**Kick-off: closed-loop stepper motor, 110 mm frame**

We sell motors through dealers to builders of routers and packaging machines. They ask for a three-phase hybrid stepper with a rear encoder that drives ball screws and belts directly. Plan for 5,000 a year and a works cost of €150 with cables.

**Performance**
- 16 N m continuous up to 300 rpm, bolted to a metal machine in 40 °C air; 20 N m holding; 1.2° a step.
- At least 5 N m at 1,000 rpm.
- Incremental encoder, 1,000 lines, channels A and B as RS-422, 5 V supply.

**It must fit**
- Our existing three-phase drive: 325 V bus, 8 A at most. It takes a keyed 4-pin power plug and a 15-pin high-density D plug.
- The standard face: 110 mm square, pilot 85 h7 and 4 mm high, four 9 mm holes on a 132 mm circle. Fitters tighten the M8 screws from behind the flange.
- Shaft 19 h6, ending 39 mm from the mounting face, with a 6 × 6 × 28 key.

**Loads and surroundings**
- A 2 kg pulley and 400 N of belt pull, both 23 mm in front of the mounting face.
- IP54, for dust and splashes.
- The power cable gets snagged: it must stand a 250 N pull and a 1 N m twist.

**Size and mass**
- At most 245 mm behind the mounting face.
- Connections may reach 80 mm from the axis on one side, loose cable apart. The other three sides stay inside the flange square.
- At most 11.5 kg with cables.

**Dealers**
- They must be able to change a damaged power cable without opening the motor.
- Motors wait on shelves with the key fitted, so shaft and key need protection until installation.

Processes and suppliers are open. Show me where the torque comes from, and what keeps the rotor off the stator, before we commit to tooling.

## Design

**Twenty newton metres inside a 110 mm square**

The torque has to come from the air gap, as there is no gearbox. I take a 62 mm bore and a 134 mm stack. At 20 N m the mean shear at the bore is 20 / (2π × 0.031² × 0.134) = 25 kPa. That needs fine teeth and a small gap, so I set 0.15 mm between stator and rotor.

Fifty rotor teeth and three phases give 50 × 6 = 300 steps, or 1.2° each. Twelve stator poles carry four and three teeth in turn. The 30° between poles is 4 1/6 tooth pitches. The change in tooth count shifts this by half a pitch, so neighbours work 2/3 of a pitch apart and every third pole belongs to the same phase.

One magnet between two long cores would be the simplest rotor, but it starves. A 59 × 26.2 mm ring has 2,195 mm² of face. Two cores of 65.75 mm would each offer about 0.4 × π × 61.7 × 65.75 = 5,100 mm² of teeth. I use four units instead, each a 2.5 mm neodymium ring between two 15.5 mm cores. Each core then has 1,200 mm² of teeth, and the magnet can saturate them.

**Current from an 8 A drive**

Each pole has 51 turns of 0.71 mm wire, about 0.7 Ω. Four coils in series make a 2.8 Ω string, and three strings form a delta. A star of the same coils would draw less current but need 1.73 times the line voltage, which is short at 1,000 rpm on a 325 V bus. The delta takes 4.8 A for rated torque and 6.8 A for holding.

At 4.8 A each string carries 2.77 A, so the cold copper loses 3 × 2.77² × 2.8 = 65 W. Hot copper makes this about 86 W. With iron losses I estimate 125 W in all, a case at 85 °C and a winding at 105 °C, still to be tested.

**Getting heat out and keeping dust out**

Bare laminations clamped between end bells would be cheapest, but every joint between 268 sheets would then face the splashes. I put the stack in a closed aluminium housing. A finned 6063-T6 extrusion needs only sawing, turning, boring and paint. A casting of this length would need draft, and more metal bored away.

The 98 mm stack sits in a 97.9 mm seat. The housing is heated to 180 °C and lowered over it. Aluminium outgrows steel by about 98 × 11.4 × 10⁻⁶ × 65 = 0.07 mm at 85 °C, so about 0.03 mm of grip remains at the loosest limits. The grip ends a little above 100 °C, so a retaining compound backs it up.

The housing is a cross with 71 mm arms. Its open corners leave 11 mm from each mounting screw's axis to the arm, enough for an M8 head and tool. Four M5 × 180 screws run through the arms and clamp both bells. Short screws at each end would need eight screws and tapped holes in the extrusion. The long ones lie outside the sealed bore, so they need no seals. At 3 N m each pulls about 3 kN. Friction at the joint then holds about 12,000 × 0.15 × 0.05 = 90 N m against the 20 N m reaction.

**Keeping the rotor off the stator**

Belt and pulley load the shaft with 420 N, 36.5 mm ahead of the front bearing's middle. With 165 mm between bearings, the front one carries 420 × 201.5 / 165 = 513 N and the rear one 93 N.

The front bearing is a 6205, held both ways. A 20 mm bore would suit the 19 mm shaft, but would leave a hub shoulder only 0.5 mm high; 25 mm gives 2.5 mm inside its chamfer. The rear 6204 slides in its seat under a 90 N wave washer, so heat cannot jam the pair. An O-ring in each seat stops the outer ring creeping.

The shaft is 303 stainless. Ordinary steel would short the magnets from core to core. Its 26 mm middle bows about 0.006 mm under the side load.

At 90 °C and with every tolerance at its worst, fits, run-outs, growth and bow (the magnets' pull included) use an estimated 0.126 of the 0.15 mm gap. This decides the machining. Each bell's spigot and bearing seat are turned in one chucking. Stator bore and housing registers are finished in one holding after shrinking. The rotor is ground on its shaft.

**What 5,000 a year pays for**

The motor needs over a million stator sheets and nearly as many rotor sheets a year, so stamping dies pay. The rotor sheet comes from the disc that the stator's bore leaves. Its teeth stand a quarter pitch off the key tab. Turned over, the same sheet gives the half-pitch offset of the south cores, which saves a second die. Half-sheared dimples lock the sheets into packs in the press.

The bells are A356 in gravity dies. Pressure die casting would risk pores in the 12 mm flange, and milling from plate would waste most of the metal. The encoder cover has walls of about 3 mm, so it is pressure die-cast in A380. End insulators and outlet block are moulded in glass-filled nylon.

**An encoder that needs no setting**

A bought 50.8 mm code wheel stops on a shaft shoulder, 2 mm above a reflective head. A forked head would straddle the disc and prevent fitting it from behind. The board centres on a 29 mm pilot on the rear bell. At 1,000 rpm the signal is 16.7 kHz, and the head takes 100 kHz. The head gives plain logic signals, not the RS-422 of the brief, so a line driver on the same board sends A and B out as pairs. A wall in the cover keeps the lead off the disc.

**Two cables, one of them replaceable**

The power cable has four 1 mm² cores. Its rubber grommet is vulcanised to the jacket and trapped in the outlet block. The phases end in a latched plug that enters through a window in the rear bell; the earth has its own M3 screw. Two block screws, the earth screw and the latch free the whole cable. The encoder cable leaves through an M12 gland and unplugs under the cover.

**Putting a magnetised rotor in**

The stack is lined, wound, varnished and shrunk into the housing. The board that joins the coils is then soldered on. The rotor is bonded, ground, balanced and magnetised, then receives its bearings and the front bell. It enters the stator between the centres of a press and stays there until the rear bell's spigot has engaged, or it would snap on to the teeth. Tie screws, power cable, encoder and cover follow. Key, push-on cap, labels and the cables' outer plugs come last. Dealers should not draw the rotor.

**Check against the brief**

- 16 N m continuous and 20 N m holding: to be tested. I estimate 16 and 20 N m, within a tenth, so there is no real margin. If they fall short, the stack must grow into the 25 mm of length left. Holding puts 129 W into cold copper against 65 W, so its time limit must be worked out.
- 5 N m at 1,000 rpm: to be tested; estimate 6 N m.
- Step and encoder: met, with 1.2°, 1,000 lines, 5 V and an RS-422 driver for A and B.
- Drive and plugs: met, 6.8 A of the 8 A on the 325 V bus, with a keyed 4-pin and a 15-pin high-density D plug.
- Face, shaft, key and screw access: met, with 110 mm square, pilot 85 h7 × 4, four 9 mm holes on 132, shaft 19 h6 ending at 39, key 6 × 6 × 28. A 13 mm socket takes about 9 of the 11 mm beside the screw's axis.
- Belt and pulley: to be tested hot, as the air gap keeps an estimated 0.024 mm at the worst limits. Shaft stress is low: on the 15.5 mm round left under the keyway, 20 N m gives 27 N/mm² in torsion and 420 N × 14 mm gives 16 N/mm² in bending. Together they make 50 N/mm², or 150 with a notch factor of 3, against about 240 in fatigue for 303.
- IP54: to be tested.
- Cable pull and twist: to be tested. 250 N over 148 mm² of bond is 1.7 N/mm², and 1 N m at 4 mm radius adds as much.
- Length: met, 220 of 245 mm. Reach: met, 70.5 of 80 mm at the gland. Other sides: met, flush with the flange at 55 mm.
- Mass: about 10 kg with cables, to be weighed.
- Cable change: met, by three screws and a latch reached from the side. Shaft protection: met by the cap, which is 33.5 mm deep and reaches the shoulder; at 32 mm it would leave 1.5 mm of the shaft bare.
- Works cost: not costed. Parts and labour must be priced against the €150 before tooling. The extruded housing, single rotor sheet, shared strip and cast bells serve it.

Three points stay open. A four-core cable has no core for a thermostat, so the drive must guard the winding; I still have to ask whether yours can. Without current only the detent torque holds the shaft, so a vertical axis can drop its load on someone. Every such axis needs a spring-applied brake of its own that grips when the current fails, and the motor's warning label says: "Vertical axis: load drops when current fails. Fit a spring-applied brake." Whether dealers will supply that brake is your decision, not yet made. Above about 100 °C the stack depends on the compound, whose grade must be chosen for that heat.

design.py (build123d, millimetres) builds the pieces and their assembly, and ends with product, the parts list, where each made piece names the folder of its shop programs. Its other words: bodies: what moves as one, the first standing still; joins: how the copies of a body hold; joints: a tree, each at 0 in the pose drawn; flexible: thin and springy; cables: drawn only; order: each copy with the way it comes from, and how far; show: about six seconds of the product at work; stands: false if it is held, hung or bolted down; mounted: what a wall, door or bench holds; in_place: wound, tied or threaded where it sits; yearly: how many are made in a year; spec: the ratings, loads, sizes and flows of such a product; drives: what moves each axis; tools: tool points with their payload; tolerances: datums, sizes and fits that matter, by piece. Part 1 of 2:

FILE: design.py
"""Closed-loop three-phase hybrid stepper motor: 110 mm frame, 16 N m rated and 20 N m holding, 1.2 degrees a step, 1000-line encoder.

Pieces on the motor's axis are drawn along their own Z, which points to the rear; their -X is the label side and +Y is up.
Stations (..._AT) are measured from the mounting face.
"""

import math

from build123d import *


# ---- Frame
FRAME = 110
ARM = 71  # width of the four arms of the body's cross section
ARM_R = 1.5
FLANGE_T, FLANGE_R = 12, 5
BELL_L, HOUSING_L, COVER_L = 18.5, 155, 28
REAR_BELL_AT = BELL_L + HOUSING_L
COVER_AT = REAR_BELL_AT + BELL_L
PILOT_D, PILOT_H = 85, 4  # mounting face of the 110 frame: pilot 85 h7, four holes on a 132 circle
BOLT_CIRCLE, BOLT_HOLE, BOLT_CHAMFER = 132, 9, 1.2
TIE_X, TIE_Y = 28.5, 48  # tie screws, in a pinwheel
TIE_D, TIE_L, TIE_HOLE, TIE_THREAD, TIE_DRILL = 5, 180, 5.5, 14.5, 16
TIE_SHANK, TIE_ROLLED, TIE_HEAD, TIE_KEY, TIE_SOCKET = 4.5, 20, 8.5, 4, 2.5
TIE_SINK_D, TIE_SINK = 10, 6.5
STOCK, COVER_STOCK, CAST_R = 1, 0.5, 1.5  # machining stock on the bells and on the cover, and the castings' inside radius
DRAFT, CORE_DRAFT = 1.2, 2.5
LEAD_IN = 0.5

# ---- Housing
BAND_R = 52.3  # the round wall that shows in the corner notches
FIN_GAP, FIN_PITCH, FIN_FIRST, FIN_GAPS = 2, 4.2, 4.5, 5
WIDE_GAP, WIDE_GAPS = 3, (26, 31.3)
TIE_FLOOR = 53  # the wide grooves are shallow over a tie screw
NOTCH_GROOVES, NOTCH_DEPTH = (41, 45, 49), 1
PROFILE_R = 0.4
LAND_D, LAND_L = 128.6, 13  # chucking lands on the corners
FRONT_REGISTER, REAR_REGISTER = 97, 98  # the stator's seat lies between them, and the step to the front one stops it
SPIGOT_L, SPIGOT_PLAY, COVER_PLAY, SPIGOT_BORE = 6, 0.01, 0.05, 91.2  # the bells are js6 in H6 registers: 0 to 0.04 of play
O_CORD, O_DEPTH, O_WIDTH, O_AT = 2, 1.5, 2.7, 1.5  # O-ring groove on each spigot
COVER_O_DEPTH = 1.6  # a lighter squeeze, so that a hand takes the cover off
CREEP_CORD, CREEP_DEPTH, CREEP_W = 1.5, 1.25, 2  # an O-ring in each bearing seat keeps the outer ring from creeping when the bell is hot

# ---- Front bell
POCKET_IN, POCKET_OUT = 59, 76
POCKET_FLOOR, FRONT_FLOOR, RELIEF_FLOOR = 7.5, 11.5, 4
RIBS, RIB_T, RIB_SUNK = 4, 3, 1.5
SEAL_D, SEAL_W, SEAL_AT, SEAL_CHAMFER = 47, 7, -3, 1
LIP_D = 44
FRONT_BEARING, FRONT_BEARING_AT = (25, 52, 15), 6  # 6205
FRONT_HUB_END = 27.5
BORE_CLIP_T, BORE_GROOVE_D, BORE_GROOVE_W = 2, 55, 2.15  # DIN 472 52 x 2
FRONT_CREEP_AT = FRONT_BEARING_AT + (FRONT_BEARING[2] - CREEP_W) / 2
COLLAR_AT = FRONT_BEARING_AT + FRONT_BEARING[2]

# ---- Rear bell (from its own front face)
NOTCH_FLAT = 53.7  # from the axis to the flat in each notch
REAR_FLOOR, REAR_HUB_D, REAR_HUB_END, REAR_HOLE = 14.7, 54, -3.5, 24
REAR_BEARING, SHIM = (20, 47, 14), (37, 46.8, 0.5)  # 6204, and a DIN 988 shim that is picked to set the preload
WAVE_H, WAVE_PRELOAD = 2.2, 0.3  # the wave washer stands 3.9 free; it is drawn just into its seats
SEAT_PLAY, REAR_CREEP_AT = 0.01, 5  # this bearing slides in its seat
SHIM_AT = REAR_BELL_AT + REAR_FLOOR - SHIM[2]
REAR_BEARING_AT = SHIM_AT - WAVE_H - REAR_BEARING[2]
COVER_REGISTER, COVER_SPIGOT_BORE = 85, 79
DECK = BELL_L + SPIGOT_L  # the faced level that carries cover and encoder board
POST_D, SMALL_D, SMALL_L, SMALL_HOLE = 7, 3, 10, 3.4  # posts and M3 screws
BOARD_PILOT_D, BOARD_PILOT_H = 29, 2.2  # it centres the encoder board on the bearing
PAD_W = 38  # seat of the outlet block
TERMINAL_AT, TERMINAL_END, TERMINAL_W, TERMINAL_DEPTH, TERMINAL_R = 2.2, 15.6, 15, 5.5, 2.2  # terminal pocket under the block
WINDOW_END, WINDOW_W, WINDOW_DEPTH = 14.4, 9, 12  # the phase plug goes in through the pocket's floor, with room at its corners for the stator's length and clocking
WINDOW_Y = (WINDOW_W - TERMINAL_W) / 2
EARTH_AT, EARTH_Y, EARTH_L = 12.2, 4.2, 6  # earth screw on the pocket's bare floor
OUTLET_SCREW_AT, OUTLET_SCREW_Y, OUTLET_THREAD, OUTLET_DRILL = 7, 12, 7.6, 8.7

# ---- Encoder cover
COVER_D, COVER_WALL, COVER_EDGE, COVER_GAP = 90, 3, 1.5, 0.2
BOSS_W, BOSS_FACE = 27, 48.5
GLAND_AT, GLAND_D, GLAND_PITCH = 13.5, 12, 1.5
COVER_SCREW_R, COVER_SCREW_L, COLUMN_D, COVER_SINK_D, COVER_SINK = 37.5, 25, 9, 6.4, 5
SEALING_RING = (3.2, 6, 1)  # under the head of each cover screw
PRY_W, PRY_H, PRY_R = 6, 1.7, 43.5  # two notches in the rim take a screwdriver
FENCE_R, FENCE_T, FENCE_FOOT, FENCE_FROM, FENCE_ARC = 27.5, 1.6, 10, 145, 80  # a wall between the lead and the code disc
COVER_SEAT_AT = COVER_AT + COVER_L - COVER_SINK

# ---- Stator
SHEET, STATOR_SHEETS, STACK_AT = 0.5, 268, 29
STACK_L = SHEET * STATOR_SHEETS
STATOR_D, STATOR_BORE = 98, 62
SHRINK_FIT = 0.1  # at the loosest limits, so that the housing, shrunk on at 180 C, still grips, cools and earths every sheet at 100 C
STATOR_SEAT = STATOR_D - SHRINK_FIT
POLES, POLE_W, SHOE, SLOT_BACK, SLOT_R = 12, 7.5, 34, 43.5, 0.7
POLE_PITCH = 360 / POLES
POLE_TEETH = ((4, 6.9), (3, 7.2))  # teeth and their pitch, on odd and even poles
ROTOR_TEETH, TOOTH_SHARE, TOOTH_H, TOOTH_R = 50, 0.4, 1, 0.4
TOOTH_PITCH = 360 / ROTOR_TEETH
PEG_R, PEG_HOLE, PEG_L = 46, 2.5, 3
DIMPLE_D, DIMPLE_H, DIMPLE_GRIP, STATOR_DIMPLE_R, ROTOR_DIMPLE_R = 2, 0.3, 0.02, 45.5, 21  # half-sheared dimples lock the sheets into packs in the die
STATOR_CLOCK = 200  # pole 1: the phase socket, between poles 12 and 1, lies under the window
PAPER_T, PAPER_PLAY, FOLD_R = 0.25, 0.05, 0.4  # slot liners and wedges
LINED = PAPER_PLAY + PAPER_T  # from the iron to the wire
LINER_LIP, LINER_PROUD, WEDGE_WING = 7.4, 3.2, 4.6  # the way from wire to iron is 3.4 long at the ends, and 3.6 between wing and lip
LINER_L = STACK_L + 2 * LINER_PROUD
COIL_IN, LANE, COIL_EDGE = SHOE + 2 * LINED + PAPER_PLAY, 2.5, 0.6  # the 2 mm winding needle has this lane between two full coils, and 3.3 between the lips
PLATE_T, PLATE_D, PLATE_BORE, BED_R = 2.2, 96, 63.2, 1
BED_H = LINER_PROUD + BED_R
WALL_IN, WALL_T, WALL_H, WALL_DRAFT, GUARD_IN, GUARD_H = SLOT_BACK + 0.1, 1.25, 12.5, 0.7, 31.8, 8.5
LUG_ANGLES, LUG_W, LUG_H = (45, 135, 255), 4, 2.5
PIN_D, PIN_L, PIN_SUNK, PIN_GRIP, PIN_X, PIN_Y = 1.2, 11, 4, 0.05, 33.2, 2.25  # the winder ties each coil off on two pins in its pole's guard
TURNS, WIRE_D, COIL_OHMS = 51, 0.71, 0.7
LINE_AMPS = 6.8  # for 20 N m of holding torque, with 129 W in the cold copper; 16 N m without end takes 4.8 A and 65 W
BOARD_T, RING_D, RING_BORE, PIN_HOLE = 1.6, 89.2, 60.4, 1.5
RING_AT = STACK_AT + STACK_L + WALL_H
HEADER_W, HEADER_L, HEADER_H, HEADER_FRONT = 10.2, 9.9, 7.4, 43.4  # right-angle header of the Micro-Fit 3.0 kind, two rows of two
HEADER_PITCH, HEADER_ROW, HEADER_HOLE = 3, 8.9, 1.05
PHASE_PLUG_W, PHASE_PLUG_L, PHASE_NOSE, PHASE_NOSE_L = 6.9, 7.4, 6, 6.6

# ---- Shaft and rotor
SHAFT_D, SHAFT_OUT = 19, 39
SHOULDER_AT = -PILOT_H - 1.5  # a hub that is pushed home runs clear of the pilot
KEY_W, KEY_L, KEYWAY_L, KEYWAY_DEPTH, KEY_ANGLE = 6, 28, 30, 3.5, 40  # DIN 6885 A
KEYWAY_W = KEY_W - 0.027  # the middle of P9
JOURNAL_FIT, CENTRE_D = 0.006, 3  # k5, in C4 bearings that keep their clearance on the hot stainless shaft; centre holes of 60 degrees
CENTRE_DEPTH = CENTRE_D / 2 / math.tan(math.radians(30))
SHAFT_CLIP_T, SHAFT_GROOVE_D, SHAFT_GROOVE_W = 1.2, 23.9, 1.3  # DIN 471 25 x 1.2
COLLAR_D, CORE_SEAT_D, SPACER_D, SPACER_L = 31, 26, 38, 6
TAB_SLOT_W, TAB_SLOT_DEPTH, TAB_PLAY, BOND_PLAY = 5, 2.5, 0.1, 0.04
NECK_D, STUB_D, STUB_PLAY, STUB_END, STUB_FLAT, STUB_FLAT_L = 12, 8, 0.01, 212, 0.5, 8  # the code wheel stops on the neck's shoulder
NECK_AT = REAR_BEARING_AT + REAR_BEARING[2] + 1
AIR_GAP, UNITS, CORE_SHEETS, MAGNET_D, MAGNET_T = 0.15, 4, 31, 59, 2.5
ROTOR_D = STATOR_BORE - 2 * AIR_GAP
CORE_L = CORE_SHEETS * SHEET
UNIT_L = 2 * CORE_L + MAGNET_T
CAP_WALL, CAP_L, CAP_COLLAR_D, CAP_GRIP, CAP_FIT, CAP_DRAFT = 1.1, SHAFT_OUT + SHOULDER_AT, 31, 3, 0.3, 0.8  # a band at its closed end grips the shaft, and its mouth meets the shoulder

# ---- Encoder
BOARD_AT = REAR_BELL_AT + DECK
BOARD_D, BOARD_BORE, BOARD_NOTCH, BOARD_HOLE = 78, BOARD_PILOT_D + 0.15, 10, 3.4
BOARD_SCREW_R, BOARD_SCREW_ANGLES = 32, (60, 180, 290)
HEAD_ANGLE, TRACK_R, HEAD_L, HEAD_W, HEAD_H, HEAD_GAP = 150, 22.5, 4, 5.1, 1.6, 2  # the head bears 0.38 off the track and 0.5 on the gap; the fits leave it 0.25 and 0.3
HEAD_PAD_X, HEAD_PAD_Y = 1.9, 1.3
DISC_D, DISC_T, HUB_D, HUB_L, HUB_UNDER, SET_SCREW_H = 50.8, 0.2, 15, 10, 2.5, 4.5
DISC_AT = BOARD_AT + BOARD_T + HEAD_H + HEAD_GAP
STUB_AT = DISC_AT - HUB_UNDER
SOCKET_R, SOCKET_ANGLE, SOCKET_PINS, SOCKET_PITCH, SOCKET_HOLE, SOCKET_W, SOCKET_H = 33, 215, 6, 2, 0.8, 3.7, 6
DRIVER_R, DRIVER_ANGLE, DRIVER_L, DRIVER_W, DRIVER_H = 32, 90, 9.9, 3.9, 1.75  # the line driver lies outside the code disc

# ---- Outlet block and clip (X along the motor, from the screws; Z out from the rear bell's side)
OUTLET_FRONT, OUTLET_CROWN, OUTLET_BACK, OUTLET_R = -11.5, 2.5, 11.5, 1
OUTLET_W, OUTLET_FOOT_W, OUTLET_TOP_W, OUTLET_H, OUTLET_FOOT = 34, 28, 13, 11.2, 2.5
OUTLET_WALL, OUTLET_SINK_D, OUTLET_CABLE_H = 2, 7, 4.4
GASKET_T, GASKET_SQUEEZED, STAND_OFF_D = 1, 0.8, 6
NOTCH_W, NOTCH_R, GROMMET_SQUEEZE = 10.4, 3.5, 0.25  # the block's front wall straddles the grommet and squeezes it
GROMMET_W, GROMMET_SIDE, GROMMET_END = 21, 3, -5.3  # its flange lies between that wall and the screw bosses, and takes pull, push and twist
POWER_D, SIGNAL_D, CORE_D, PAIR_D = 8, 5.5, 2, 1.5
CLIP_T, CLIP_W, CLIP_R, CLIP_TAIL, CLIP_LIP, CLIP_PINCH = 0.4, 5.5, 1.6, 2.8, 2.5, 0.4
CLIP_RISE, CLIP_WRAP, CLIP_FLARE = 70, 110, 75
LABEL_T, LABEL_R = 0.2, 2
RATING_LABEL, WARNING_LABEL = (30, 39), (21, 38)
RATING_LABEL_AT, WARNING_LABEL_AT = 34, 157.5

UP, FLIP = (Align.CENTER, Align.CENTER, Align.MIN), Rot(180, 0, 0)
PAN_HEAD = {3: (5.6, 2.4)}  # ISO 7045
TAP_DRILL = {3: 2.5, 5: 4.2}


def lean(depth, angle=CORE_DRAFT):
    return depth * math.tan(math.radians(angle))


def polar(radius, angle):
    return turned((radius, 0), angle)


def turned(point, angle):
    """A point, with its corner radius if it has one, turned about the axis."""
    c, s = math.cos(math.radians(angle)), math.sin(math.radians(angle))
    return (point[0] * c - point[1] * s, point[0] * s + point[1] * c, *point[2:])


TIES = [turned((TIE_X, TIE_Y), 90 * k) for k in range(4)]
BOLTS = [polar(BOLT_CIRCLE / 2, 45 + 90 * k) for k in range(4)]
COVER_SCREWS = [polar(COVER_SCREW_R, 120 * k) for k in range(3)]
BOARD_SCREWS = [polar(BOARD_SCREW_R, angle) for angle in BOARD_SCREW_ANGLES]
DECK_HOLES = COVER_SCREWS + BOARD_SCREWS
PEGS = [polar(PEG_R, 120 * k) for k in range(3)]
STATOR_DIMPLES = [polar(STATOR_DIMPLE_R, 30 + 60 * k) for k in range(6)]
ROTOR_DIMPLES = [polar(ROTOR_DIMPLE_R, 45 + 90 * k) for k in range(4)]
POLE_PINS = [(PIN_X, -PIN_Y), (PIN_X, PIN_Y)]  # start and finish
PINS = [turned(pin, pole * POLE_PITCH) for pole in range(POLES) for pin in POLE_PINS]
HEADER_ANGLE = 180 - STATOR_CLOCK
HEADER_LEGS = [(-HEADER_ROW - row * HEADER_PITCH, side * HEADER_PITCH / 2) for row in (0, 1) for side in (-1, 1)]  # from the middle of its mouth
HEADER_HOLES = [turned((HEADER_FRONT + x, y - WINDOW_Y), HEADER_ANGLE) for x, y in HEADER_LEGS]
SOCKET_HOLES = [turned((SOCKET_R, (k - (SOCKET_PINS - 1) / 2) * SOCKET_PITCH), SOCKET_ANGLE) for k in range(SOCKET_PINS)]


# ---- Sketches
def outline(corners, plane=Plane.XY):
    """A face through corners (x, y) or (x, y, radius)."""
    with BuildSketch(plane) as face:
        Polygon(*[c[:2] for c in corners], align=None)
        for x, y, radius in (c for c in corners if len(c) == 3):
            fillet(face.vertices().sort_by_distance((x, y, 0))[0], radius)
    return face.sketch


def section(corners):
    """A half section (radius, z), to revolve about Z."""
    return outline(corners, Plane.XZ)


def cross(z):
    """The bells' outline at z: four arms, and a flat across each notch."""
    half, arm, flat = FRAME / 2, ARM / 2, NOTCH_FLAT * math.sqrt(2) - ARM / 2
    quarter = [(half, arm, ARM_R), (flat, arm, 1), (arm, flat, 1), (arm, half, ARM_R)]
    return outline([turned(c, 90 * k) for k in range(4) for c in quarter], Plane.XY.offset(z))


def spigot_edge(register, root, way, play=SPIGOT_PLAY, depth=O_DEPTH):
    """The turned outside of a spigot, from its root to its tip: O-ring groove and lead-in."""
    r, groove = (register - play) / 2, register / 2 - depth
    steps = [(r, 0), (r, O_AT), (groove, O_AT), (groove, O_AT + O_WIDTH), (r, O_AT + O_WIDTH), (r, SPIGOT_L - LEAD_IN), (r - LEAD_IN, SPIGOT_L)]
    return [(x, root + way * z) for x, z in steps]


def creep_groove(seat, station):
    return [(seat, station), (seat + CREEP_DEPTH, station), (seat + CREEP_DEPTH, station + CREEP_W), (seat, station + CREEP_W)]


def housing_arm(narrow):
    """The round wall with one arm along +Y: grooves between its fins and in its two flanks."""
    with BuildSketch() as grooves:
        for side in (-1, 1):
            for at, width in [(at, FIN_GAP) for at in narrow] + [(at, WIDE_GAP) for at in WIDE_GAPS]:
                floor = TIE_FLOOR if side > 0 and at in WIDE_GAPS else round(math.sqrt(BAND_R**2 - (at - width / 2) ** 2) + 0.1, 1)
                with Locations((side * at, floor)):
                    Rectangle(width, FRAME / 2, align=(Align.CENTER, Align.MIN))
            for at in NOTCH_GROOVES:
                reach = 2 * FIN_GAP * (at == NOTCH_GROOVES[0])  # the lowest one runs down to the round wall
                with Locations((side * ARM / 2, at + FIN_GAP / 2)):
                    Rectangle(2 * NOTCH_DEPTH, FIN_GAP + reach, align=(Align.CENTER, Align.MAX))
    with BuildSketch() as arm:
        add(outline([(-ARM / 2, 0), (ARM / 2, 0), (ARM / 2, FRAME / 2, ARM_R), (-ARM / 2, FRAME / 2, ARM_R)]))
        add(grooves.sketch, mode=Mode.SUBTRACT)
        Circle(BAND_R)
        rounds = arm.edges().filter_by(GeomType.CIRCLE).filter_by(lambda e: abs(e.radius - ARM_R) < 0.01).vertices()
        fillet([v for v in arm.vertices() if v.Y > ARM / 2 and v not in rounds], PROFILE_R)
    return arm.sketch


def housing_profile(bore):
    """The extruded section: fins above and below, a smooth band on each side, four tie holes."""
    narrow = [FIN_FIRST + k * FIN_PITCH for k in range(FIN_GAPS)]
    finned, banded = housing_arm(narrow), housing_arm(narrow[-1:])
    with BuildSketch() as profile:
        with PolarLocations(0, 2):  # underside and far side
            add(finned)
            add(banded, rotation=90)
        Circle(bore / 2, mode=Mode.SUBTRACT)
        with Locations(*TIES):
            Circle(TIE_HOLE / 2, mode=Mode.SUBTRACT)
    return profile.sketch


def slot_corners(pole, reach=STATOR_BORE / 2 - 2):
    """The winding slot that follows a pole (0 to 11), open to the bore between the two shoes."""

    def side(number):
        teeth, pitch = POLE_TEETH[number % 2]
        edge = ((teeth - 1) * pitch + TOOTH_SHARE * TOOTH_PITCH) / 2
        return [(reach, lean(reach, edge)), (SHOE, lean(SHOE, edge), TOOTH_R), (SHOE, POLE_W / 2, SLOT_R), (math.sqrt(SLOT_BACK**2 - POLE_W**2 / 4), POLE_W / 2, SLOT_R)]

    far = [turned((x, -y, *r), POLE_PITCH) for x, y, *r in side(pole + 1)[::-1]]
    return [turned(c, pole * POLE_PITCH) for c in [*side(pole), polar(SLOT_BACK, POLE_PITCH / 2), *far]]


def groove_corners(d, way, pitch, angle):
    """The gap between two teeth on a diameter d; way 1 cuts outward (stator), -1 inward (rotor)."""
    half = lean(d / 2, (pitch - TOOTH_SHARE * TOOTH_PITCH) / 2)
    mouth, root = d / 2 - way, d / 2 + way * TOOTH_H
    return [turned(c, angle) for c in [(mouth, -half), (root, -half, TOOTH_R), (root, half, TOOTH_R), (mouth, half)]]


def stator_grooves():
    poles = [(pole * POLE_PITCH, *POLE_TEETH[pole % 2]) for pole in range(POLES)]
    return [groove_corners(STATOR_BORE, 1, pitch, at + (k - (teeth - 2) / 2) * pitch) for at, teeth, pitch in poles for k in range(teeth - 1)]


def rotor_grooves():
    """The teeth stand a quarter pitch off the key tab, so a sheet that is turned over is offset by half a pitch."""
    return [groove_corners(ROTOR_D, -1, TOOTH_PITCH, (k + 0.75) * TOOTH_PITCH) for k in range(ROTOR_TEETH)]


def rotor_bore():
    with BuildSketch() as bore:
        Circle((CORE_SEAT_D + BOND_PLAY) / 2)
        with Locations((CORE_SEAT_D / 2 + TAB_PLAY * 2, 0)):
            RectangleRounded(2 * TAB_SLOT_DEPTH, TAB_SLOT_W - TAB_PLAY, TOOTH_R, mode=Mode.SUBTRACT)
    return bore.sketch


# ---- Frame
def make_housing():
    with BuildPart() as housing:
        extrude(housing_profile(FRONT_REGISTER), amount=HOUSING_L)
        revolve(section(housing_bore() + [(0, HOUSING_L), (0, 0)]), Axis.Z, mode=Mode.SUBTRACT)
        revolve(section([(LAND_D / 2, 0), (FRAME, 0), (FRAME, LAND_L), (LAND_D / 2, LAND_L)]), Axis.Z, mode=Mode.SUBTRACT)
    return housing.part


def housing_bore():
    front, rear, step = FRONT_REGISTER / 2, REAR_REGISTER / 2, STACK_AT - BELL_L
    seat, seat_end = STATOR_SEAT / 2, step + STACK_L + 2 * LEAD_IN
    return [(front + LEAD_IN, 0), (front, 2 * LEAD_IN), (front, step), (seat, step), (seat, seat_end), (rear, seat_end + 2 * LEAD_IN), (rear, HOUSING_L - 2 * LEAD_IN), (rear + LEAD_IN, HOUSING_L)]


def front_bell_casting():
    nose, face, back, tip, hub = -PILOT_H - STOCK, -STOCK, BELL_L + STOCK, BELL_L + SPIGOT_L + STOCK, FRONT_HUB_END + STOCK
    pilot, spigot, room, boss = PILOT_D / 2 + STOCK, FRONT_REGISTER / 2 + STOCK, SPIGOT_BORE / 2, POCKET_IN / 2
    seal, lip, seat = SEAL_D / 2 - STOCK, LIP_D / 2 - STOCK, FRONT_BEARING[1] / 2 - STOCK
    seal_floor, seat_floor = SEAL_AT + SEAL_W - STOCK, FRONT_BEARING_AT + STOCK
    pocket = lean(POCKET_FLOOR - nose)
    with BuildPart() as pockets:
        revolve(section([(boss, nose), (boss + pocket, POCKET_FLOOR), (POCKET_OUT / 2 - pocket, POCKET_FLOOR), (POCKET_OUT / 2, nose)]), Axis.Z)
        rib = [(-RIB_T / 2, RIB_SUNK - PILOT_H), (RIB_T / 2, RIB_SUNK - PILOT_H), (RIB_T / 2 + pocket, POCKET_FLOOR + 1), (-RIB_T / 2 - pocket, POCKET_FLOOR + 1)]
        for k in range(RIBS):
            extrude(outline(rib, Plane.YZ.rotated((0, 0, 45 + 360 / RIBS * k))), amount=POCKET_OUT, both=True, mode=Mode.SUBTRACT)
        fillet(pockets.edges().group_by(Axis.Z)[-1], CAST_R)
    with BuildPart() as bell:
        with BuildSketch(Plane.XY.offset(face)):
            RectangleRounded(FRAME, FRAME, FLANGE_R)
        extrude(amount=FLANGE_T - face, taper=DRAFT)
        extrude(cross(face), amount=back - face, dir=(0, 0, 1), taper=DRAFT)
        revolve(section([(0, nose), (pilot, nose), (pilot + lean(PILOT_H), face, CAST_R), (spigot + 2, face), (spigot + 2, back),
                         (spigot + lean(SPIGOT_L), back, CAST_R), (spigot, tip), (boss + 1, tip), (boss + 1, hub), (0, hub)]), Axis.Z)
        relief = POCKET_OUT / 2 + 3
        winding_room = [(boss, hub), (boss + lean(hub - FRONT_FLOOR), FRONT_FLOOR, 1.5), (relief - lean(FRONT_FLOOR - RELIEF_FLOOR), FRONT_FLOOR, 1.5), (relief, RELIEF_FLOOR, CAST_R),
                        (room - lean(tip - RELIEF_FLOOR, 2), RELIEF_FLOOR, CAST_R), (room, tip), (room, hub)]
        revolve(section(winding_room), Axis.Z, mode=Mode.SUBTRACT)
        core = [(0, nose), (seal, nose), (seal - lean(seal_floor - nose), seal_floor, 1), (lip - 0.2, seal_floor), (lip, seat_floor),
                (seat - lean(hub - seat_floor, 2.1), seat_floor, CAST_R), (seat, hub), (0, hub)]
        revolve(section(core), Axis.Z, mode=Mode.SUBTRACT)
        add(pockets.part, mode=Mode.SUBTRACT)
    return bell.part


def front_bell_bore():
    """Seal seat, lip, bearing seat with its O-ring groove, and circlip groove, from front to rear."""
    seal, lip, seat, groove = SEAL_D / 2, LIP_D / 2, FRONT_BEARING[1] / 2, BORE_GROOVE_D / 2
    return [(seal + SEAL_CHAMFER * 1.5, -PILOT_H), (seal, SEAL_CHAMFER - PILOT_H), (seal, SEAL_AT + SEAL_W), (lip, SEAL_AT + SEAL_W), (lip, FRONT_BEARING_AT), (seat, FRONT_BEARING_AT),
            *creep_groove(seat, FRONT_CREEP_AT), (seat, COLLAR_AT), (groove, COLLAR_AT), (groove, COLLAR_AT + BORE_GROOVE_W), (seat, COLLAR_AT + BORE_GROOVE_W), (seat, FRONT_HUB_END - LEAD_IN), (seat + LEAD_IN, FRONT_HUB_END)]


def make_front_bell():
    pilot, nose, tip = PILOT_D / 2, -PILOT_H, BELL_L + SPIGOT_L
    finished = [*front_bell_bore(), (POCKET_OUT / 2, FRONT_HUB_END), (POCKET_OUT / 2, tip), *spigot_edge(FRONT_REGISTER, BELL_L, 1)[::-1],
                (FRAME, BELL_L), (FRAME, 0), (pilot, 0), (pilot, nose + LEAD_IN), (pilot - LEAD_IN, nose)]
    with BuildPart() as bell:
        add(front_bell_casting())
        revolve(section(finished), Axis.Z, mode=Mode.INTERSECT)
        with Locations(Plane.XY.rotated((180, 0, 0))):
            with Locations(*[(x, -y) for x, y in BOLTS]):
                CounterSinkHole(BOLT_HOLE / 2, BOLT_HOLE / 2 + BOLT_CHAMFER, FLANGE_T, 90)
            with Locations(*[(x, -y) for x, y in TIES]):
                CounterBoreHole(TIE_HOLE / 2, TIE_SINK_D / 2, TIE_SINK, BELL_L)
    return bell.part


def rear_bell_casting():
    tip, face, back, deck, hub = -SPIGOT_L - STOCK, -STOCK, BELL_L + STOCK, DECK + STOCK, REAR_HUB_END - STOCK
    spigot, room, boss, seat = REAR_REGISTER / 2 + STOCK, SPIGOT_BORE / 2, REAR_HUB_D / 2, REAR_BEARING[1] / 2 - STOCK
    ring, well, hole, floor = COVER_REGISTER / 2 + STOCK, COVER_SPIGOT_BORE / 2, REAR_HOLE / 2, REAR_FLOOR - STOCK
    pad, pilot, top = FRAME / 2 + STOCK + lean(BELL_L, DRAFT), BOARD_PILOT_D / 2 + STOCK, deck + BOARD_PILOT_H
    with BuildPart() as bell:
        extrude(cross(face), amount=back - face, dir=(0, 0, 1), taper=DRAFT)
        extrude(outline([(-pad, -PAD_W / 2, 0.5), (-room, -PAD_W / 2), (-room, PAD_W / 2), (-pad, PAD_W / 2, 0.5)], Plane.XY.offset(face)), amount=back - face, dir=(0, 0, 1), taper=DRAFT)
        extrude(cross(face), amount=face - tip, dir=(0, 0, -1), taper=2)  # the risers' land; the spigot is turned out of it
        revolve(section([(0, face), (spigot + 2, face), (spigot + 2, back), (ring + lean(SPIGOT_L), back, CAST_R), (ring, deck), (0, deck)]), Axis.Z)
        revolve(section([(0, BELL_L), (well - lean(SPIGOT_L, 4), BELL_L, CAST_R), (well, deck), (0, deck)]), Axis.Z, mode=Mode.SUBTRACT)
        revolve(section([(0, BELL_L - 1), (pilot + 4, BELL_L - 1), (pilot + 4, BELL_L), (pilot + lean(top - BELL_L), BELL_L, CAST_R), (pilot, top), (0, top)]), Axis.Z)
        winding_room = [(0, tip), (room, tip), (room - lean(REAR_FLOOR - tip, 2.1), REAR_FLOOR, 1.5), (boss + lean(REAR_FLOOR - hub), REAR_FLOOR, 1.5), (boss, hub), (seat, hub),
                        (seat - lean(floor - hub, 2.2), floor, CAST_R), (hole - STOCK, floor), (hole - STOCK - lean(top - floor), top), (0, top)]
        revolve(section(winding_room), Axis.Z, mode=Mode.SUBTRACT)
        with Locations(*[(x, y, BELL_L) for x, y in DECK_HOLES]):
            Cone(POST_D / 2 + lean(SPIGOT_L), POST_D / 2, deck - BELL_L, align=UP)
    return bell.part


def rear_bell_bore():
    seat = (REAR_BEARING[1] + SEAT_PLAY) / 2
    return [(seat + LEAD_IN, REAR_HUB_END), (seat, REAR_HUB_END + LEAD_IN), *creep_groove(seat, REAR_CREEP_AT), (seat, REAR_FLOOR), (REAR_HOLE / 2, REAR_FLOOR), (REAR_HOLE / 2, DECK + BOARD_PILOT_H)]


def board_pilot():
    pilot, top = BOARD_PILOT_D / 2, DECK + BOARD_PILOT_H
    return [(pilot - LEAD_IN, top), (pilot, top - LEAD_IN), (pilot, DECK)]


def cover_spigot():
    return spigot_edge(COVER_REGISTER, BELL_L, 1, COVER_PLAY, COVER_O_DEPTH)


def make_rear_bell():
    inside = SPIGOT_BORE / 2 - 5
    finished = [*rear_bell_bore(), *board_pilot(), *cover_spigot()[::-1], (FRAME, BELL_L), (FRAME, 0), *spigot_edge(REAR_REGISTER, 0, -1), (inside, -SPIGOT_L), (inside, REAR_HUB_END)]
    side = Plane((-FRAME / 2, 0, 0), x_dir=(0, 0, 1), z_dir=(-1, 0, 0))
    with BuildPart() as bell:
        add(rear_bell_casting())
        revolve(section(finished), Axis.Z, mode=Mode.INTERSECT)
        split(bisect_by=side, keep=Keep.BOTTOM)
        with Locations(*TIES):
            Cylinder(TIE_D / 2, TIE_THREAD, align=UP, mode=Mode.SUBTRACT)
            Cylinder(TAP_DRILL[TIE_D] / 2, TIE_DRILL, align=UP, mode=Mode.SUBTRACT)
        with Locations(*[(x, y, REAR_FLOOR - 1) for x, y in DECK_HOLES]):
            Cylinder(SMALL_D / 2, DECK, align=UP, mode=Mode.SUBTRACT)
        for end, width, y, depth in ((TERMINAL_END, TERMINAL_W, 0, TERMINAL_DEPTH), (WINDOW_END, WINDOW_W, WINDOW_Y, WINDOW_DEPTH)):
            with BuildSketch(side):
                with Locations(((TERMINAL_AT + end) / 2, y)):
                    RectangleRounded(end - TERMINAL_AT, width, TERMINAL_R)
            extrude(amount=-depth, mode=Mode.SUBTRACT)
        with Locations(side):
            with Locations((EARTH_AT, EARTH_Y)):
                Hole(SMALL_D / 2, WINDOW_DEPTH)
            with Locations((OUTLET_SCREW_AT, -OUTLET_SCREW_Y), (OUTLET_SCREW_AT, OUTLET_SCREW_Y)):
                Hole(SMALL_D / 2, OUTLET_THREAD)
                Hole(TAP_DRILL[SMALL_D] / 2, OUTLET_DRILL)
    return bell.part


def pry_notches():
    with BuildPart() as notches:
        with BuildSketch(Plane.XY.offset(-1)):
            with PolarLocations(PRY_R + PRY_W / 2 - 0.3, 2, 90):
                RectangleRounded(PRY_W, PRY_W + 0.6, 1)
        extrude(amount=PRY_H + 1, taper=6)
    return notches.part


def cover_casting():
    outer, inner, mouth, roof = COVER_D / 2, COVER_REGISTER / 2 - COVER_STOCK, COVER_GAP - COVER_STOCK, COVER_L - COVER_WALL
    boss, foot = BOSS_FACE + COVER_STOCK + lean(COVER_L, DRAFT), SPIGOT_L - COVER_STOCK
    with BuildPart() as room:
        revolve(section([(0, mouth), (inner, mouth), (inner - lean(roof, 1.9), roof, 1.5), (0, roof)]), Axis.Z)
        with BuildSketch(Plane.XY.offset(foot)):  # the screw columns, each tied to the wall
            with PolarLocations(COVER_SCREW_R + COLUMN_D / 2, len(COVER_SCREWS)):
                SlotCenterToCenter(COLUMN_D, COLUMN_D)
        extrude(amount=roof - foot, taper=-2.2, mode=Mode.SUBTRACT)
        with BuildSketch(Plane.XY.offset(FENCE_FOOT)):
            with BuildLine(mode=Mode.PRIVATE) as fence:
                CenterArc((0, 0), FENCE_R, FENCE_FROM, FENCE_ARC)
            SlotArc(fence.edge(), FENCE_T)
        extrude(amount=roof - FENCE_FOOT, taper=-2.5, mode=Mode.SUBTRACT)
    with BuildPart() as cover:
        revolve(section([(0, mouth), (outer, mouth), (outer - lean(COVER_L, DRAFT), COVER_L, COVER_EDGE), (0, COVER_L)]), Axis.Z)
        half = BOSS_W / 2 + lean(COVER_L, DRAFT)
        extrude(outline([(-boss, -half, 1), (-inner + 5, -half), (-inner + 5, half), (-boss, half, 1)], Plane.XY.offset(mouth)), amount=COVER_L - mouth, dir=(0, 0, 1), taper=DRAFT)
        add([room.part, pry_notches()], mode=Mode.SUBTRACT)
        with Locations(*[(x, y, foot) for x, y in COVER_SCREWS]):
            Cone(SMALL_HOLE / 2 + lean(COVER_L - COVER_SINK - foot, 2), SMALL_HOLE / 2, COVER_L - COVER_SINK - foot, align=UP, mode=Mode.SUBTRACT)
        with Locations(*[(x, y, COVER_L - COVER_SINK) for x, y in COVER_SCREWS]):
            Cone(COVER_SINK_D / 2, COVER_SINK_D / 2 + lean(COVER_SINK, 4.3), COVER_SINK, align=UP, mode=Mode.SUBTRACT)
    return cover.part


def cover_mouth():
    return [(COVER_REGISTER / 2 + LEAD_IN, COVER_GAP), (COVER_REGISTER / 2, COVER_GAP + 2 * LEAD_IN), (COVER_REGISTER / 2, SPIGOT_L)]


def make_encoder_cover():
    side = Plane((-BOSS_FACE, 0, GLAND_AT), x_dir=(0, 0, 1), z_dir=(-1, 0, 0))
    with BuildPart() as cover:
        add(cover_casting())
        revolve(section([(0, -1), (FRAME, -1), (FRAME, COVER_GAP), *cover_mouth(), (0, SPIGOT_L)]), Axis.Z, mode=Mode.SUBTRACT)
        split(bisect_by=side, keep=Keep.BOTTOM)
        with Locations(side):
            Hole(GLAND_D / 2, BOSS_FACE - COVER_SCREW_R)
    return cover.part


def tie_screw_head():
    """From under the head to its top: the sizes of ISO 4762 M5."""
    return [(TIE_SHANK / 2, 0, 0.4), (TIE_HEAD / 2, 0, 0.2), (TIE_HEAD / 2, TIE_D, 0.5), (0, TIE_D)]


def make_tie_screw():
    """A plain shank at the pitch diameter, and a short rolled thread."""
    run_out = TIE_ROLLED - TIE_L
    with BuildPart() as screw:
        revolve(section([*shank(TIE_D, TIE_L)[:-1], (TIE_D / 2, run_out), (TIE_SHANK / 2, run_out), *tie_screw_head()]), Axis.Z)
        with BuildSketch(Plane.XY.offset(TIE_D)):
            RegularPolygon(TIE_KEY / 2, 6, major_radius=False)
        extrude(amount=-TIE_SOCKET, mode=Mode.SUBTRACT)
    return screw.part


# ---- Stator
def lamination(face, dimples, end):
    """Each dimple is a peg above and a pit below. The end sheet of a pack has holes in their place."""
    with BuildPart() as sheet:
        extrude(face, amount=SHEET)
        with Locations(*dimples):
            Cylinder(DIMPLE_D / 2, SHEET if end else DIMPLE_H, align=UP, mode=Mode.SUBTRACT)
            if not end:
                with Locations((0, 0, SHEET)):
                    Cylinder((DIMPLE_D + DIMPLE_GRIP) / 2, DIMPLE_H, align=UP)
    return sheet.part


def stator_face():
    with BuildSketch() as face:
        Circle(STATOR_D / 2)
        Circle(STATOR_BORE / 2, mode=Mode.SUBTRACT)
        add([outline(slot_corners(pole)) for pole in range(POLES)], mode=Mode.SUBTRACT)
        add([outline(groove) for groove in stator_grooves()], mode=Mode.SUBTRACT)
        with Locations(*PEGS):
            Circle(PEG_HOLE / 2, mode=Mode.SUBTRACT)
    return face.sketch


def make_stator_lamination():
    return lamination(stator_face(), STATOR_DIMPLES, False)


def make_stator_end_lamination():
    return lamination(stator_face(), STATOR_DIMPLES, True)


def slot_back(inset, y):
    """A point of the slot's back, y from the middle of the pole along +X, and moved into the slot by inset."""
    facing = (POLE_PITCH / 2 + math.degrees(math.asin(POLE_W / 2 / SLOT_BACK))) / 2
    out = SLOT_BACK * math.cos(math.radians(POLE_PITCH / 2 - facing)) - inset
    return out / math.cos(math.radians(facing)) - lean(y, facing), y


def both_halves(half, middle=()):
    """Points about the slot's middle line, from those of the half that lies below it."""
    return [*half, *middle, *[(x, -y) for x, y in half[::-1]]]


def liner_path():
    """The middle of the paper, from lip to lip."""
    inset = PAPER_PLAY + PAPER_T / 2
    shoe, flank = SHOE + inset, POLE_W / 2 + inset
    return both_halves([turned(p, -POLE_PITCH / 2) for p in [(shoe, LINER_LIP), (shoe, flank), slot_back(inset, flank)]], [(SLOT_BACK - inset, 0)])


def wedge_path():
    """Two wings shut the slot under the coils; the loop between them fills the needle's lane and parts the phases."""
    wing, leg = COIL_IN - PAPER_PLAY - PAPER_T / 2, LANE / 2 - PAPER_PLAY - PAPER_T / 2
    fold = (wing / math.cos(math.radians(POLE_PITCH / 2)) - lean(leg, POLE_PITCH / 2), -leg)
    return both_halves([turned((wing, WEDGE_WING), -POLE_PITCH / 2), fold, (SLOT_BACK - 2 * LINED, -leg)])


def paper_section(path):
    with BuildSketch() as paper:
        with BuildLine():
            FilletPolyline(*path, radius=FOLD_R + PAPER_T / 2)
        trace(line_width=PAPER_T)
    return paper.sketch


def folded_paper(path):
    with BuildPart() as paper:
        extrude(paper_section(path), amount=LINER_L, dir=(0, 0, 1))
    return paper.part


def make_slot_liner():
    return folded_paper(liner_path())


def make_slot_wedge():
    return folded_paper(wedge_path())


def bed_pockets():
    """The coils' beds are hollow toward the stack."""
    with BuildPart() as pockets:
        with BuildSketch():
            with PolarLocations((SHOE + SLOT_BACK) / 2 - 0.5, POLES):
                RectangleRounded(SLOT_BACK - SHOE, POLE_W - 3.6, 1)
        extrude(amount=BED_H - 1.8, taper=2)
    return pockets.part


def make_end_insulator():
    outer, slope = WALL_IN + WALL_T, lean(WALL_H - PLATE_T, WALL_DRAFT)
    half, top = POLE_W / 2, POLE_W / 2 - lean(BED_H - PLATE_T, 1)
    with BuildPart() as pole:  # a bed with rounded edges for the wire, and a guard that holds the coil off the wedge's way
        extrude(outline([(-half, PLATE_T), (half, PLATE_T), (top, BED_H, BED_R), (-top, BED_H, BED_R)], Plane.YZ.offset(PIN_X)), amount=WALL_IN + 0.5 - PIN_X, dir=(1, 0, 0))
        with BuildSketch(Plane.XY.offset(PLATE_T)):
            with Locations(((GUARD_IN + COIL_IN) / 2, 0)):
                RectangleRounded(COIL_IN - GUARD_IN, POLE_W, 0.5)
        extrude(amount=GUARD_H - PLATE_T, taper=1)
        with Locations(*[(x, y, GUARD_H) for x, y in POLE_PINS]):
            Hole((PIN_D - PIN_GRIP) / 2, PIN_SUNK)
    with BuildPart() as insulator:
        with BuildSketch():
            Circle(PLATE_D / 2)
            Circle(PLATE_BORE / 2, mode=Mode.SUBTRACT)
            add([outline(slot_corners(k)) for k in range(POLES)], mode=Mode.SUBTRACT)
        extrude(amount=PLATE_T)
        with PolarLocations(0, POLES):
            add(pole.part)
        add(bed_pockets(), mode=Mode.SUBTRACT)
        revolve(section([(WALL_IN, PLATE_T - 1), (outer + 1.5, PLATE_T - 1), (outer + 1.5, PLATE_T), (outer, PLATE_T, 0.6), (outer - slope, WALL_H), (WALL_IN + slope, WALL_H), (WALL_IN, PLATE_T)]), Axis.Z)
        for angle in LUG_ANGLES:
            with Locations(Rot(0, 0, angle) * Pos(WALL_IN + WALL_T / 2 - 0.03, 0, WALL_H)):
                Box(WALL_T - 0.4, LUG_W, LUG_H, align=UP)
        with Locations(*[(x, y, -PEG_L) for x, y in PEGS]):
            Cone(PEG_HOLE / 2 - 0.3, PEG_HOLE / 2 - 0.1, PEG_L, align=UP)
    return insulator.part


def make_coil():
    """The winding of a pole along +X, thicker toward the yoke, its start and finish wrapped round two pins; its turns are one solid"""
    flank, end = POLE_W / 2 + LINED, STACK_L / 2 + BED_H
    outer, wrap = slot_back(LINED, flank)[0], STACK_L / 2 + GUARD_H + 0.2
    build = lean(outer, POLE_PITCH / 2) - LANE / 2 / math.cos(math.radians(POLE_PITCH / 2)) - flank
    with BuildPart() as coil:
        with BuildSketch(Plane.YZ.offset(outer)):
            RectangleRounded(2 * (flank + build), 2 * (end + build), BED_R + build)
        extrude(amount=COIL_IN - outer, taper=POLE_PITCH / 2)
        with BuildSketch(Plane.YZ.offset(COIL_IN)):
            RectangleRounded(2 * flank, 2 * end, BED_R)
        extrude(amount=outer - COIL_IN, mode=Mode.SUBTRACT)
        fillet(coil.faces().filter_by(Axis.X).edges(), COIL_EDGE)
        extrude(outline(both_halves([(SHOE, 3 * flank), slot_back(LINED, 3 * flank)], [slot_back(LINED, 0)])), amount=STACK_L, both=True, mode=Mode.INTERSECT)
        with Locations(*[(x, y, wrap) for x, y in POLE_PINS]):
            Cylinder(PIN_D / 2 + WIRE_D, 3 * WIRE_D, align=UP)
            with Locations(Plane.YZ.shift_origin((0, 0, 0.6 * WIRE_D))):
                Cylinder(WIRE_D / 2, outer - PIN_X - 2, align=UP)
            Cylinder(PIN_D / 2, 3 * WIRE_D, align=UP, mode=Mode.SUBTRACT)
    return coil.part


def make_terminal_pin():
    with BuildPart() as pin:
        Cylinder(PIN_D / 2, PIN_L, align=UP)
        chamfer(pin.edges().filter_by(GeomType.CIRCLE), 0.35)
    return pin.part


def ring_outline():
    with BuildSketch() as ring:
        Circle(RING_D / 2)
        for angle in LUG_ANGLES:
            with Locations(Rot(0, 0, angle) * Pos(RING_D / 2, 0)):
                RectangleRounded(2 * WALL_T, LUG_W + 1, 0.6, mode=Mode.SUBTRACT)
        Circle(RING_BORE / 2, mode=Mode.SUBTRACT)
    return ring.sketch


def make_connection_board():
    with BuildPart() as board:
        extrude(ring_outline(), amount=BOARD_T)
        with Locations(*PINS):
            Hole(PIN_HOLE / 2)
        with Locations(*HEADER_HOLES):
            Hole(HEADER_HOLE / 2)
    return board.part


def phase_nose(play):
    """The section of the plug's nose, in the header's mouth: one cut corner keys it."""
    half, middle = (PHASE_NOSE + play) / 2, HEADER_H / 2
    return outline([(-half, middle - half), (half - 1, middle - half), (half, middle - half + 1), (half, middle + half), (-half, middle + half)], Plane.YZ)


def make_phase_socket():
    """X = 0 is its mouth, Z = 0 the board. Its legs leave the back and bend down; a ramp on top takes the plug's latch."""
    leg, high = 0.64, (HEADER_H + HEADER_PITCH) / 2
    with BuildPart() as socket:
        Box(HEADER_L, HEADER_W, HEADER_H, align=(Align.MAX, Align.CENTER, Align.MIN))
        extrude(phase_nose(0.1), amount=PHASE_NOSE_L, dir=(-1, 0, 0), mode=Mode.SUBTRACT)
        extrude(outline([(-0.4, HEADER_H), (-3, HEADER_H + 1), (-3, HEADER_H)], Plane.XZ), amount=0.7, both=True)
        with Locations(*[(x, y, -3.2) for x, y in HEADER_LEGS]):
            Box(leg, leg, 3.2 + high, align=UP)
        with Locations(*[(x, y, high) for x, y in HEADER_LEGS[2:]]):
            Box(HEADER_PITCH, leg, leg, align=(Align.MIN, Align.CENTER, Align.MAX))
    return socket.part


def make_phase_plug():
    with BuildPart() as plug:
        Box(PHASE_PLUG_L, PHASE_PLUG_W, HEADER_H, align=(Align.MIN, Align.CENTER, Align.MIN))
        extrude(phase_nose(0), amount=PHASE_NOSE_L, dir=(-1, 0, 0))
        latch = [(1, 0), (2.2, 0), (2.2, 1.6), (7, 1.6), (7, 2.4), (-4.6, 2.4), (-4.6, 1.4), (-3.8, 0.4), (-3.1, 0.4), (-3.1, 1.6), (1, 1.6)]
        extrude(outline([(x, HEADER_H + z) for x, z in latch], Plane.XZ), amount=1.7, both=True)
        with Locations(Plane.YZ.offset(PHASE_PLUG_L) * Pos(0, HEADER_H / 2)):
            with GridLocations(HEADER_PITCH, HEADER_PITCH, 2, 2):
                Hole(CORE_D / 2 + 0.1, 3)
    return plug.part


# ---- Rotor
def shaft_edge():
    """The shaft's outline (radius, station) from the drive end to the encoder stub."""
    end, front, collar, seat, rear, neck, stub = (d / 2 for d in (SHAFT_D, FRONT_BEARING[0] + JOURNAL_FIT, COLLAR_D, CORE_SEAT_D, REAR_BEARING[0] + JOURNAL_FIT, NECK_D, STUB_D - STUB_PLAY))
    groove, clip, spacer = SHAFT_GROOVE_D / 2, FRONT_BEARING_AT - SHAFT_GROOVE_W, STACK_AT - SPACER_L
    return [(end - 1, -SHAFT_OUT), (end, 1 - SHAFT_OUT), (end, SHOULDER_AT), (front - LEAD_IN, SHOULDER_AT), (front, SHOULDER_AT + 1),
            (front, clip), (groove, clip), (groove, FRONT_BEARING_AT), (front, FRONT_BEARING_AT), (front, COLLAR_AT), (collar, COLLAR_AT), (collar, spacer), (seat, spacer),
            (seat, REAR_BEARING_AT - LEAD_IN), (seat - LEAD_IN, REAR_BEARING_AT), (rear, REAR_BEARING_AT), (rear, NECK_AT - LEAD_IN), (rear - LEAD_IN, NECK_AT),
            (neck, NECK_AT), (neck, STUB_AT), (stub, STUB_AT), (stub, STUB_END - LEAD_IN), (stub - LEAD_IN, STUB_END)]


KEYWAY_END = KEYWAY_L - SHAFT_OUT
TAB_SLOT_FROM = STACK_AT - TAB_SLOT_W


def make_shaft():
    with BuildPart() as shaft:
        revolve(section([(0, CENTRE_DEPTH - SHAFT_OUT), (CENTRE_D / 2, -SHAFT_OUT), *shaft_edge(), (CENTRE_D / 2, STUB_END), (0, STUB_END - CENTRE_DEPTH)]), Axis.Z)
        for floor, width, start, end in ((SHAFT_D / 2 - KEYWAY_DEPTH, KEYWAY_W, -SHAFT_OUT - KEY_W, KEYWAY_END), (CORE_SEAT_D / 2 - TAB_SLOT_DEPTH, TAB_SLOT_W, TAB_SLOT_FROM, REAR_BEARING_AT + TAB_SLOT_W)):
            with BuildSketch(Plane.YZ.offset(floor)):
                with Locations((0, (start + end) / 2)):
                    SlotOverall(end - start, width, rotation=90)
            extrude(amount=KEY_W, mode=Mode.SUBTRACT)
        with Locations((STUB_D / 2 - STUB_FLAT, 0, STUB_END)):
            Box(STUB_D, STUB_D, STUB_FLAT_L, align=(Align.MIN, Align.CENTER, Align.MAX), mode=Mode.SUBTRACT)
    return shaft.part


def rotor_face():
    with BuildSketch() as face:
        Circle(ROTOR_D / 2)
        add([outline(groove) for groove in rotor_grooves()], mode=Mode.SUBTRACT)
        add(rotor_bore(), mode=Mode.SUBTRACT)
    return face.sketch


def make_rotor_lamination():
    return lamination(rotor_face(), ROTOR_DIMPLES, False)


def make_rotor_end_lamination():
    return lamination(rotor_face(), ROTOR_DIMPLES, True)


def ring(bore, outside, length, edge=0):
    with BuildPart() as part:
        with BuildSketch():
            Circle(outside / 2)
            Circle(bore / 2, mode=Mode.SUBTRACT)
        extrude(amount=length)
        if edge:
            chamfer(part.edges().filter_by(GeomType.CIRCLE), edge)
    return part.part


def make_rotor_spacer():
    return ring(CORE_SEAT_D + BOND_PLAY, SPACER_D, SPACER_L, LEAD_IN)


def make_rotor_magnet():
    return ring(CORE_SEAT_D + 0.2, MAGNET_D, MAGNET_T, 0.2)

CAP_BORE_R, CAP_CREST, CAP_HALF = (SHAFT_D - CAP_FIT) / 2, SHAFT_D / 2 - KEYWAY_DEPTH + KEY_W + 0.1, KEY_W / 2 + 0.15
CAP_FLARE = lean(CAP_L, CAP_DRAFT)


def cap_rib(wall, radius):
    """The section, at the cap's mouth, of the channel for the key or of the rib over it."""
    crest, half = CAP_CREST + CAP_FLARE + wall, CAP_HALF + CAP_FLARE + wall
    return outline([(0, -half), (crest, -half, radius), (crest, half, radius), (0, half)], Plane.XY.offset(CAP_L))


def cap_room():
    mouth = CAP_BORE_R + CAP_FLARE
    with BuildPart() as room:
        revolve(section([(0, 0), (CAP_BORE_R, 0, 0.5), (CAP_BORE_R, CAP_GRIP), (mouth, CAP_L - LEAD_IN), (mouth + 0.3, CAP_L), (0, CAP_L)]), Axis.Z)
        extrude(cap_rib(0, 0.6), amount=-CAP_L, taper=CAP_DRAFT)
    return room.part


def make_shaft_cap():
    """Z = 0 lies on the shaft's end; the rib covers the key."""
    tube, collar = CAP_BORE_R + CAP_WALL, CAP_COLLAR_D / 2
    with BuildPart() as cap:
        revolve(section([(0, -CAP_WALL), (tube, -CAP_WALL, 0.6), (tube + CAP_FLARE, CAP_L - CAP_WALL, 0.8), (collar, CAP_L - CAP_WALL), (collar, CAP_L), (0, CAP_L)]), Axis.Z)
        extrude(cap_rib(CAP_WALL, 1.5), amount=-CAP_L - CAP_WALL, taper=CAP_DRAFT)
        add(cap_room(), mode=Mode.SUBTRACT)
    return cap.part


# ---- Encoder
def encoder_outline():
    with BuildSketch() as board:
        Circle(BOARD_D / 2)
        with Locations(*COVER_SCREWS):
            Circle(BOARD_NOTCH / 2 + 0.5, mode=Mode.SUBTRACT)
        Circle(BOARD_BORE / 2, mode=Mode.SUBTRACT)
    return board.sketch


def make_encoder_board():
    with BuildPart() as board:
        extrude(encoder_outline(), amount=BOARD_T)
        with Locations(*BOARD_SCREWS):
            Hole(BOARD_HOLE / 2)
        with Locations(*SOCKET_HOLES):
            Hole(SOCKET_HOLE / 2)
    return board.part


def make_read_head():
    """Lamp and detector side by side, each under a lens; they look up at the disc's track."""
    body = 0.7 * HEAD_H
    with BuildPart() as head:
        Box(HEAD_L, HEAD_W, body, align=UP)
        with Locations((-HEAD_L / 4, 0, body), (HEAD_L / 4, 0, body)):
            Cone(HEAD_L / 4 - 0.1, HEAD_L / 8, HEAD_H - body, align=UP)
    return head.part


def make_line_driver():
    """A flat package with eight legs on each side"""
    with BuildPart() as driver:
        with Locations((0, 0, 0.1)):
            Box(DRIVER_W, DRIVER_L, DRIVER_H - 0.1, align=UP)
        with GridLocations(0, 1.27, 1, 8):
            Box(DRIVER_W + 1.1, 0.4, 1, align=UP)
            Box(DRIVER_W + 2.1, 0.4, 0.2, align=UP)
    return driver.part


def make_code_wheel_hub():
    """Z = 0 is the disc's underside."""
    with BuildPart() as hub:
        revolve(section([(STUB_D / 2, LEAD_IN - HUB_UNDER), (STUB_D / 2 + LEAD_IN, -HUB_UNDER), (HUB_D / 2 + 2, -HUB_UNDER), (HUB_D / 2 + 2, 0), (HUB_D / 2, 0), (HUB_D / 2, HUB_L - HUB_UNDER), (STUB_D / 2, HUB_L - HUB_UNDER)]), Axis.Z)
        with Locations(Plane.YZ.shift_origin((0, 0, SET_SCREW_H))):
            Cylinder(SMALL_D / 2, HUB_D, align=UP, mode=Mode.SUBTRACT)
    return hub.part


def make_code_disc():
    return ring(HUB_D, DISC_D, DISC_T)


SOCKET_L, PLUG_GRIP, PLUG_H, CRIMP_H = (SOCKET_PINS + 1) * SOCKET_PITCH, 0.04, SOCKET_H + 2, 3.5


def make_encoder_socket():
    with BuildPart() as socket:
        Box(SOCKET_W, SOCKET_L, SOCKET_H, align=UP)
        with Locations((0, 0, 1.5)):
            Box(SOCKET_W - 1, SOCKET_L - 1, SOCKET_H, align=UP, mode=Mode.SUBTRACT)
            with Locations((SOCKET_W / 2 - 0.25, 0, 0)):
                Box(1, SOCKET_L - 5, SOCKET_H, align=UP, mode=Mode.SUBTRACT)  # the keyway
        with Locations((0, 0, -3.4)):
            with GridLocations(0, SOCKET_PITCH, 1, SOCKET_PINS):
                Cylinder(0.3, 3.4, align=UP)
    return socket.part


def make_encoder_lead_plug():
    with BuildPart() as plug:
        with Locations((0, 0, 1.5)):
            Box(SOCKET_W - 1 + PLUG_GRIP, SOCKET_L - 1, SOCKET_H - 1.5, align=UP)
            with Locations((SOCKET_W / 2 - 0.25, 0, 0)):
                Box(0.5, SOCKET_L - 5.2, SOCKET_H - 1.5, align=UP)
        with Locations((0, 0, SOCKET_H)):
            Box(SOCKET_W, SOCKET_L, PLUG_H - SOCKET_H, align=UP)
        with BuildSketch(Plane.XY.offset(CRIMP_H)):  # each pair goes down to its two crimp contacts
            with GridLocations(0, 2 * SOCKET_PITCH, 1, SOCKET_PINS // 2):
                Rectangle(PAIR_D + 0.1, 2 * SOCKET_PITCH - 0.6)
        extrude(amount=PLUG_H, mode=Mode.SUBTRACT)
    return plug.part


# ---- Cable outlet
def outlet_body(inset):
    """The block's outside, or with an inset the room under it."""
    top, front, back, crown = OUTLET_H - inset, OUTLET_FRONT + inset, OUTLET_BACK - 1.2 * inset, OUTLET_CROWN - inset / 2
    foot, ridge = OUTLET_FOOT_W / 2 - 1.3 * inset, OUTLET_TOP_W / 2 - inset / 2
    slant = lean(OUTLET_FOOT, 2)
    across = [(foot + slant, 0), (foot, OUTLET_FOOT), (ridge, top, 0.8)]
    with BuildPart() as body:
        extrude(outline(across + [(-y, *rest) for y, *rest in across[::-1]], Plane.YZ), amount=OUTLET_W, both=True)
        along = [(front, 0), (back, 0), (back - slant, OUTLET_FOOT), (crown, top), (front + lean(top, 1.5), top)]
        extrude(outline(along, Plane.XZ), amount=OUTLET_W, both=True, mode=Mode.INTERSECT)
    return body.part


OUTLET_SCREWS = [(0, -OUTLET_SCREW_Y), (0, OUTLET_SCREW_Y)]


def outlet_base():
    return outline([(x, y, OUTLET_R) for x, y in [(OUTLET_FRONT, -OUTLET_W / 2), (OUTLET_BACK, -OUTLET_W / 2), (OUTLET_BACK, OUTLET_W / 2), (OUTLET_FRONT, OUTLET_W / 2)]])


STOP_AT = OUTLET_FRONT + OUTLET_WALL + lean(OUTLET_H - OUTLET_WALL, 1.5)  # the back of the front wall


def notch_section(x, squeeze=0, base=0):
    """The notch in the block's front wall, or with a squeeze the grommet's neck that fills it; base is the level of the block's underside."""
    half, top = NOTCH_W / 2 + squeeze, base + OUTLET_H - OUTLET_WALL + squeeze
    return outline([(-half - lean(top, 3), 0), (half + lean(top, 3), 0), (half, top, NOTCH_R), (-half, top, NOTCH_R)], Plane.YZ.offset(x))


def outlet_room():
    """The room for grommet and cores, between the two screw bosses, and the notch through the front wall."""
    sink = OUTLET_SINK_D / 2
    with BuildPart() as room:
        add(outlet_body(OUTLET_WALL))
        with Locations(*OUTLET_SCREWS):
            Cone(sink + 1.6, sink + 1.6 + lean(OUTLET_H, 1.5), OUTLET_H, align=UP, mode=Mode.SUBTRACT)
        extrude(notch_section(OUTLET_FRONT - 1), amount=STOP_AT - OUTLET_FRONT + 1.5, dir=(1, 0, 0))
    return room.part


def make_outlet_block():
    sink = OUTLET_SINK_D / 2
    with BuildPart() as block:
        extrude(outlet_base(), amount=OUTLET_FOOT, dir=(0, 0, 1), taper=2)
        add(outlet_body(0))
        with Locations(*[(x, y, -GASKET_SQUEEZED) for x, y in OUTLET_SCREWS]):  # stand-offs seat on the bell and set the gasket's squeeze
            Cylinder(STAND_OFF_D / 2, GASKET_SQUEEZED, align=UP)
        add(outlet_room(), mode=Mode.SUBTRACT)
        with Locations(*[(x, y, OUTLET_FOOT) for x, y in OUTLET_SCREWS]):
            Cone(sink, sink + lean(OUTLET_H, 1.5), OUTLET_H, align=UP, mode=Mode.SUBTRACT)
            Hole(SMALL_HOLE / 2)
    return block.part


def cable_way(start, end):
    with BuildPart() as way:
        with Locations(Plane.YZ.offset(start) * Pos(0, GASKET_SQUEEZED + OUTLET_CABLE_H)):
            Cylinder(POWER_D / 2, end - start, align=UP)
    return way.part
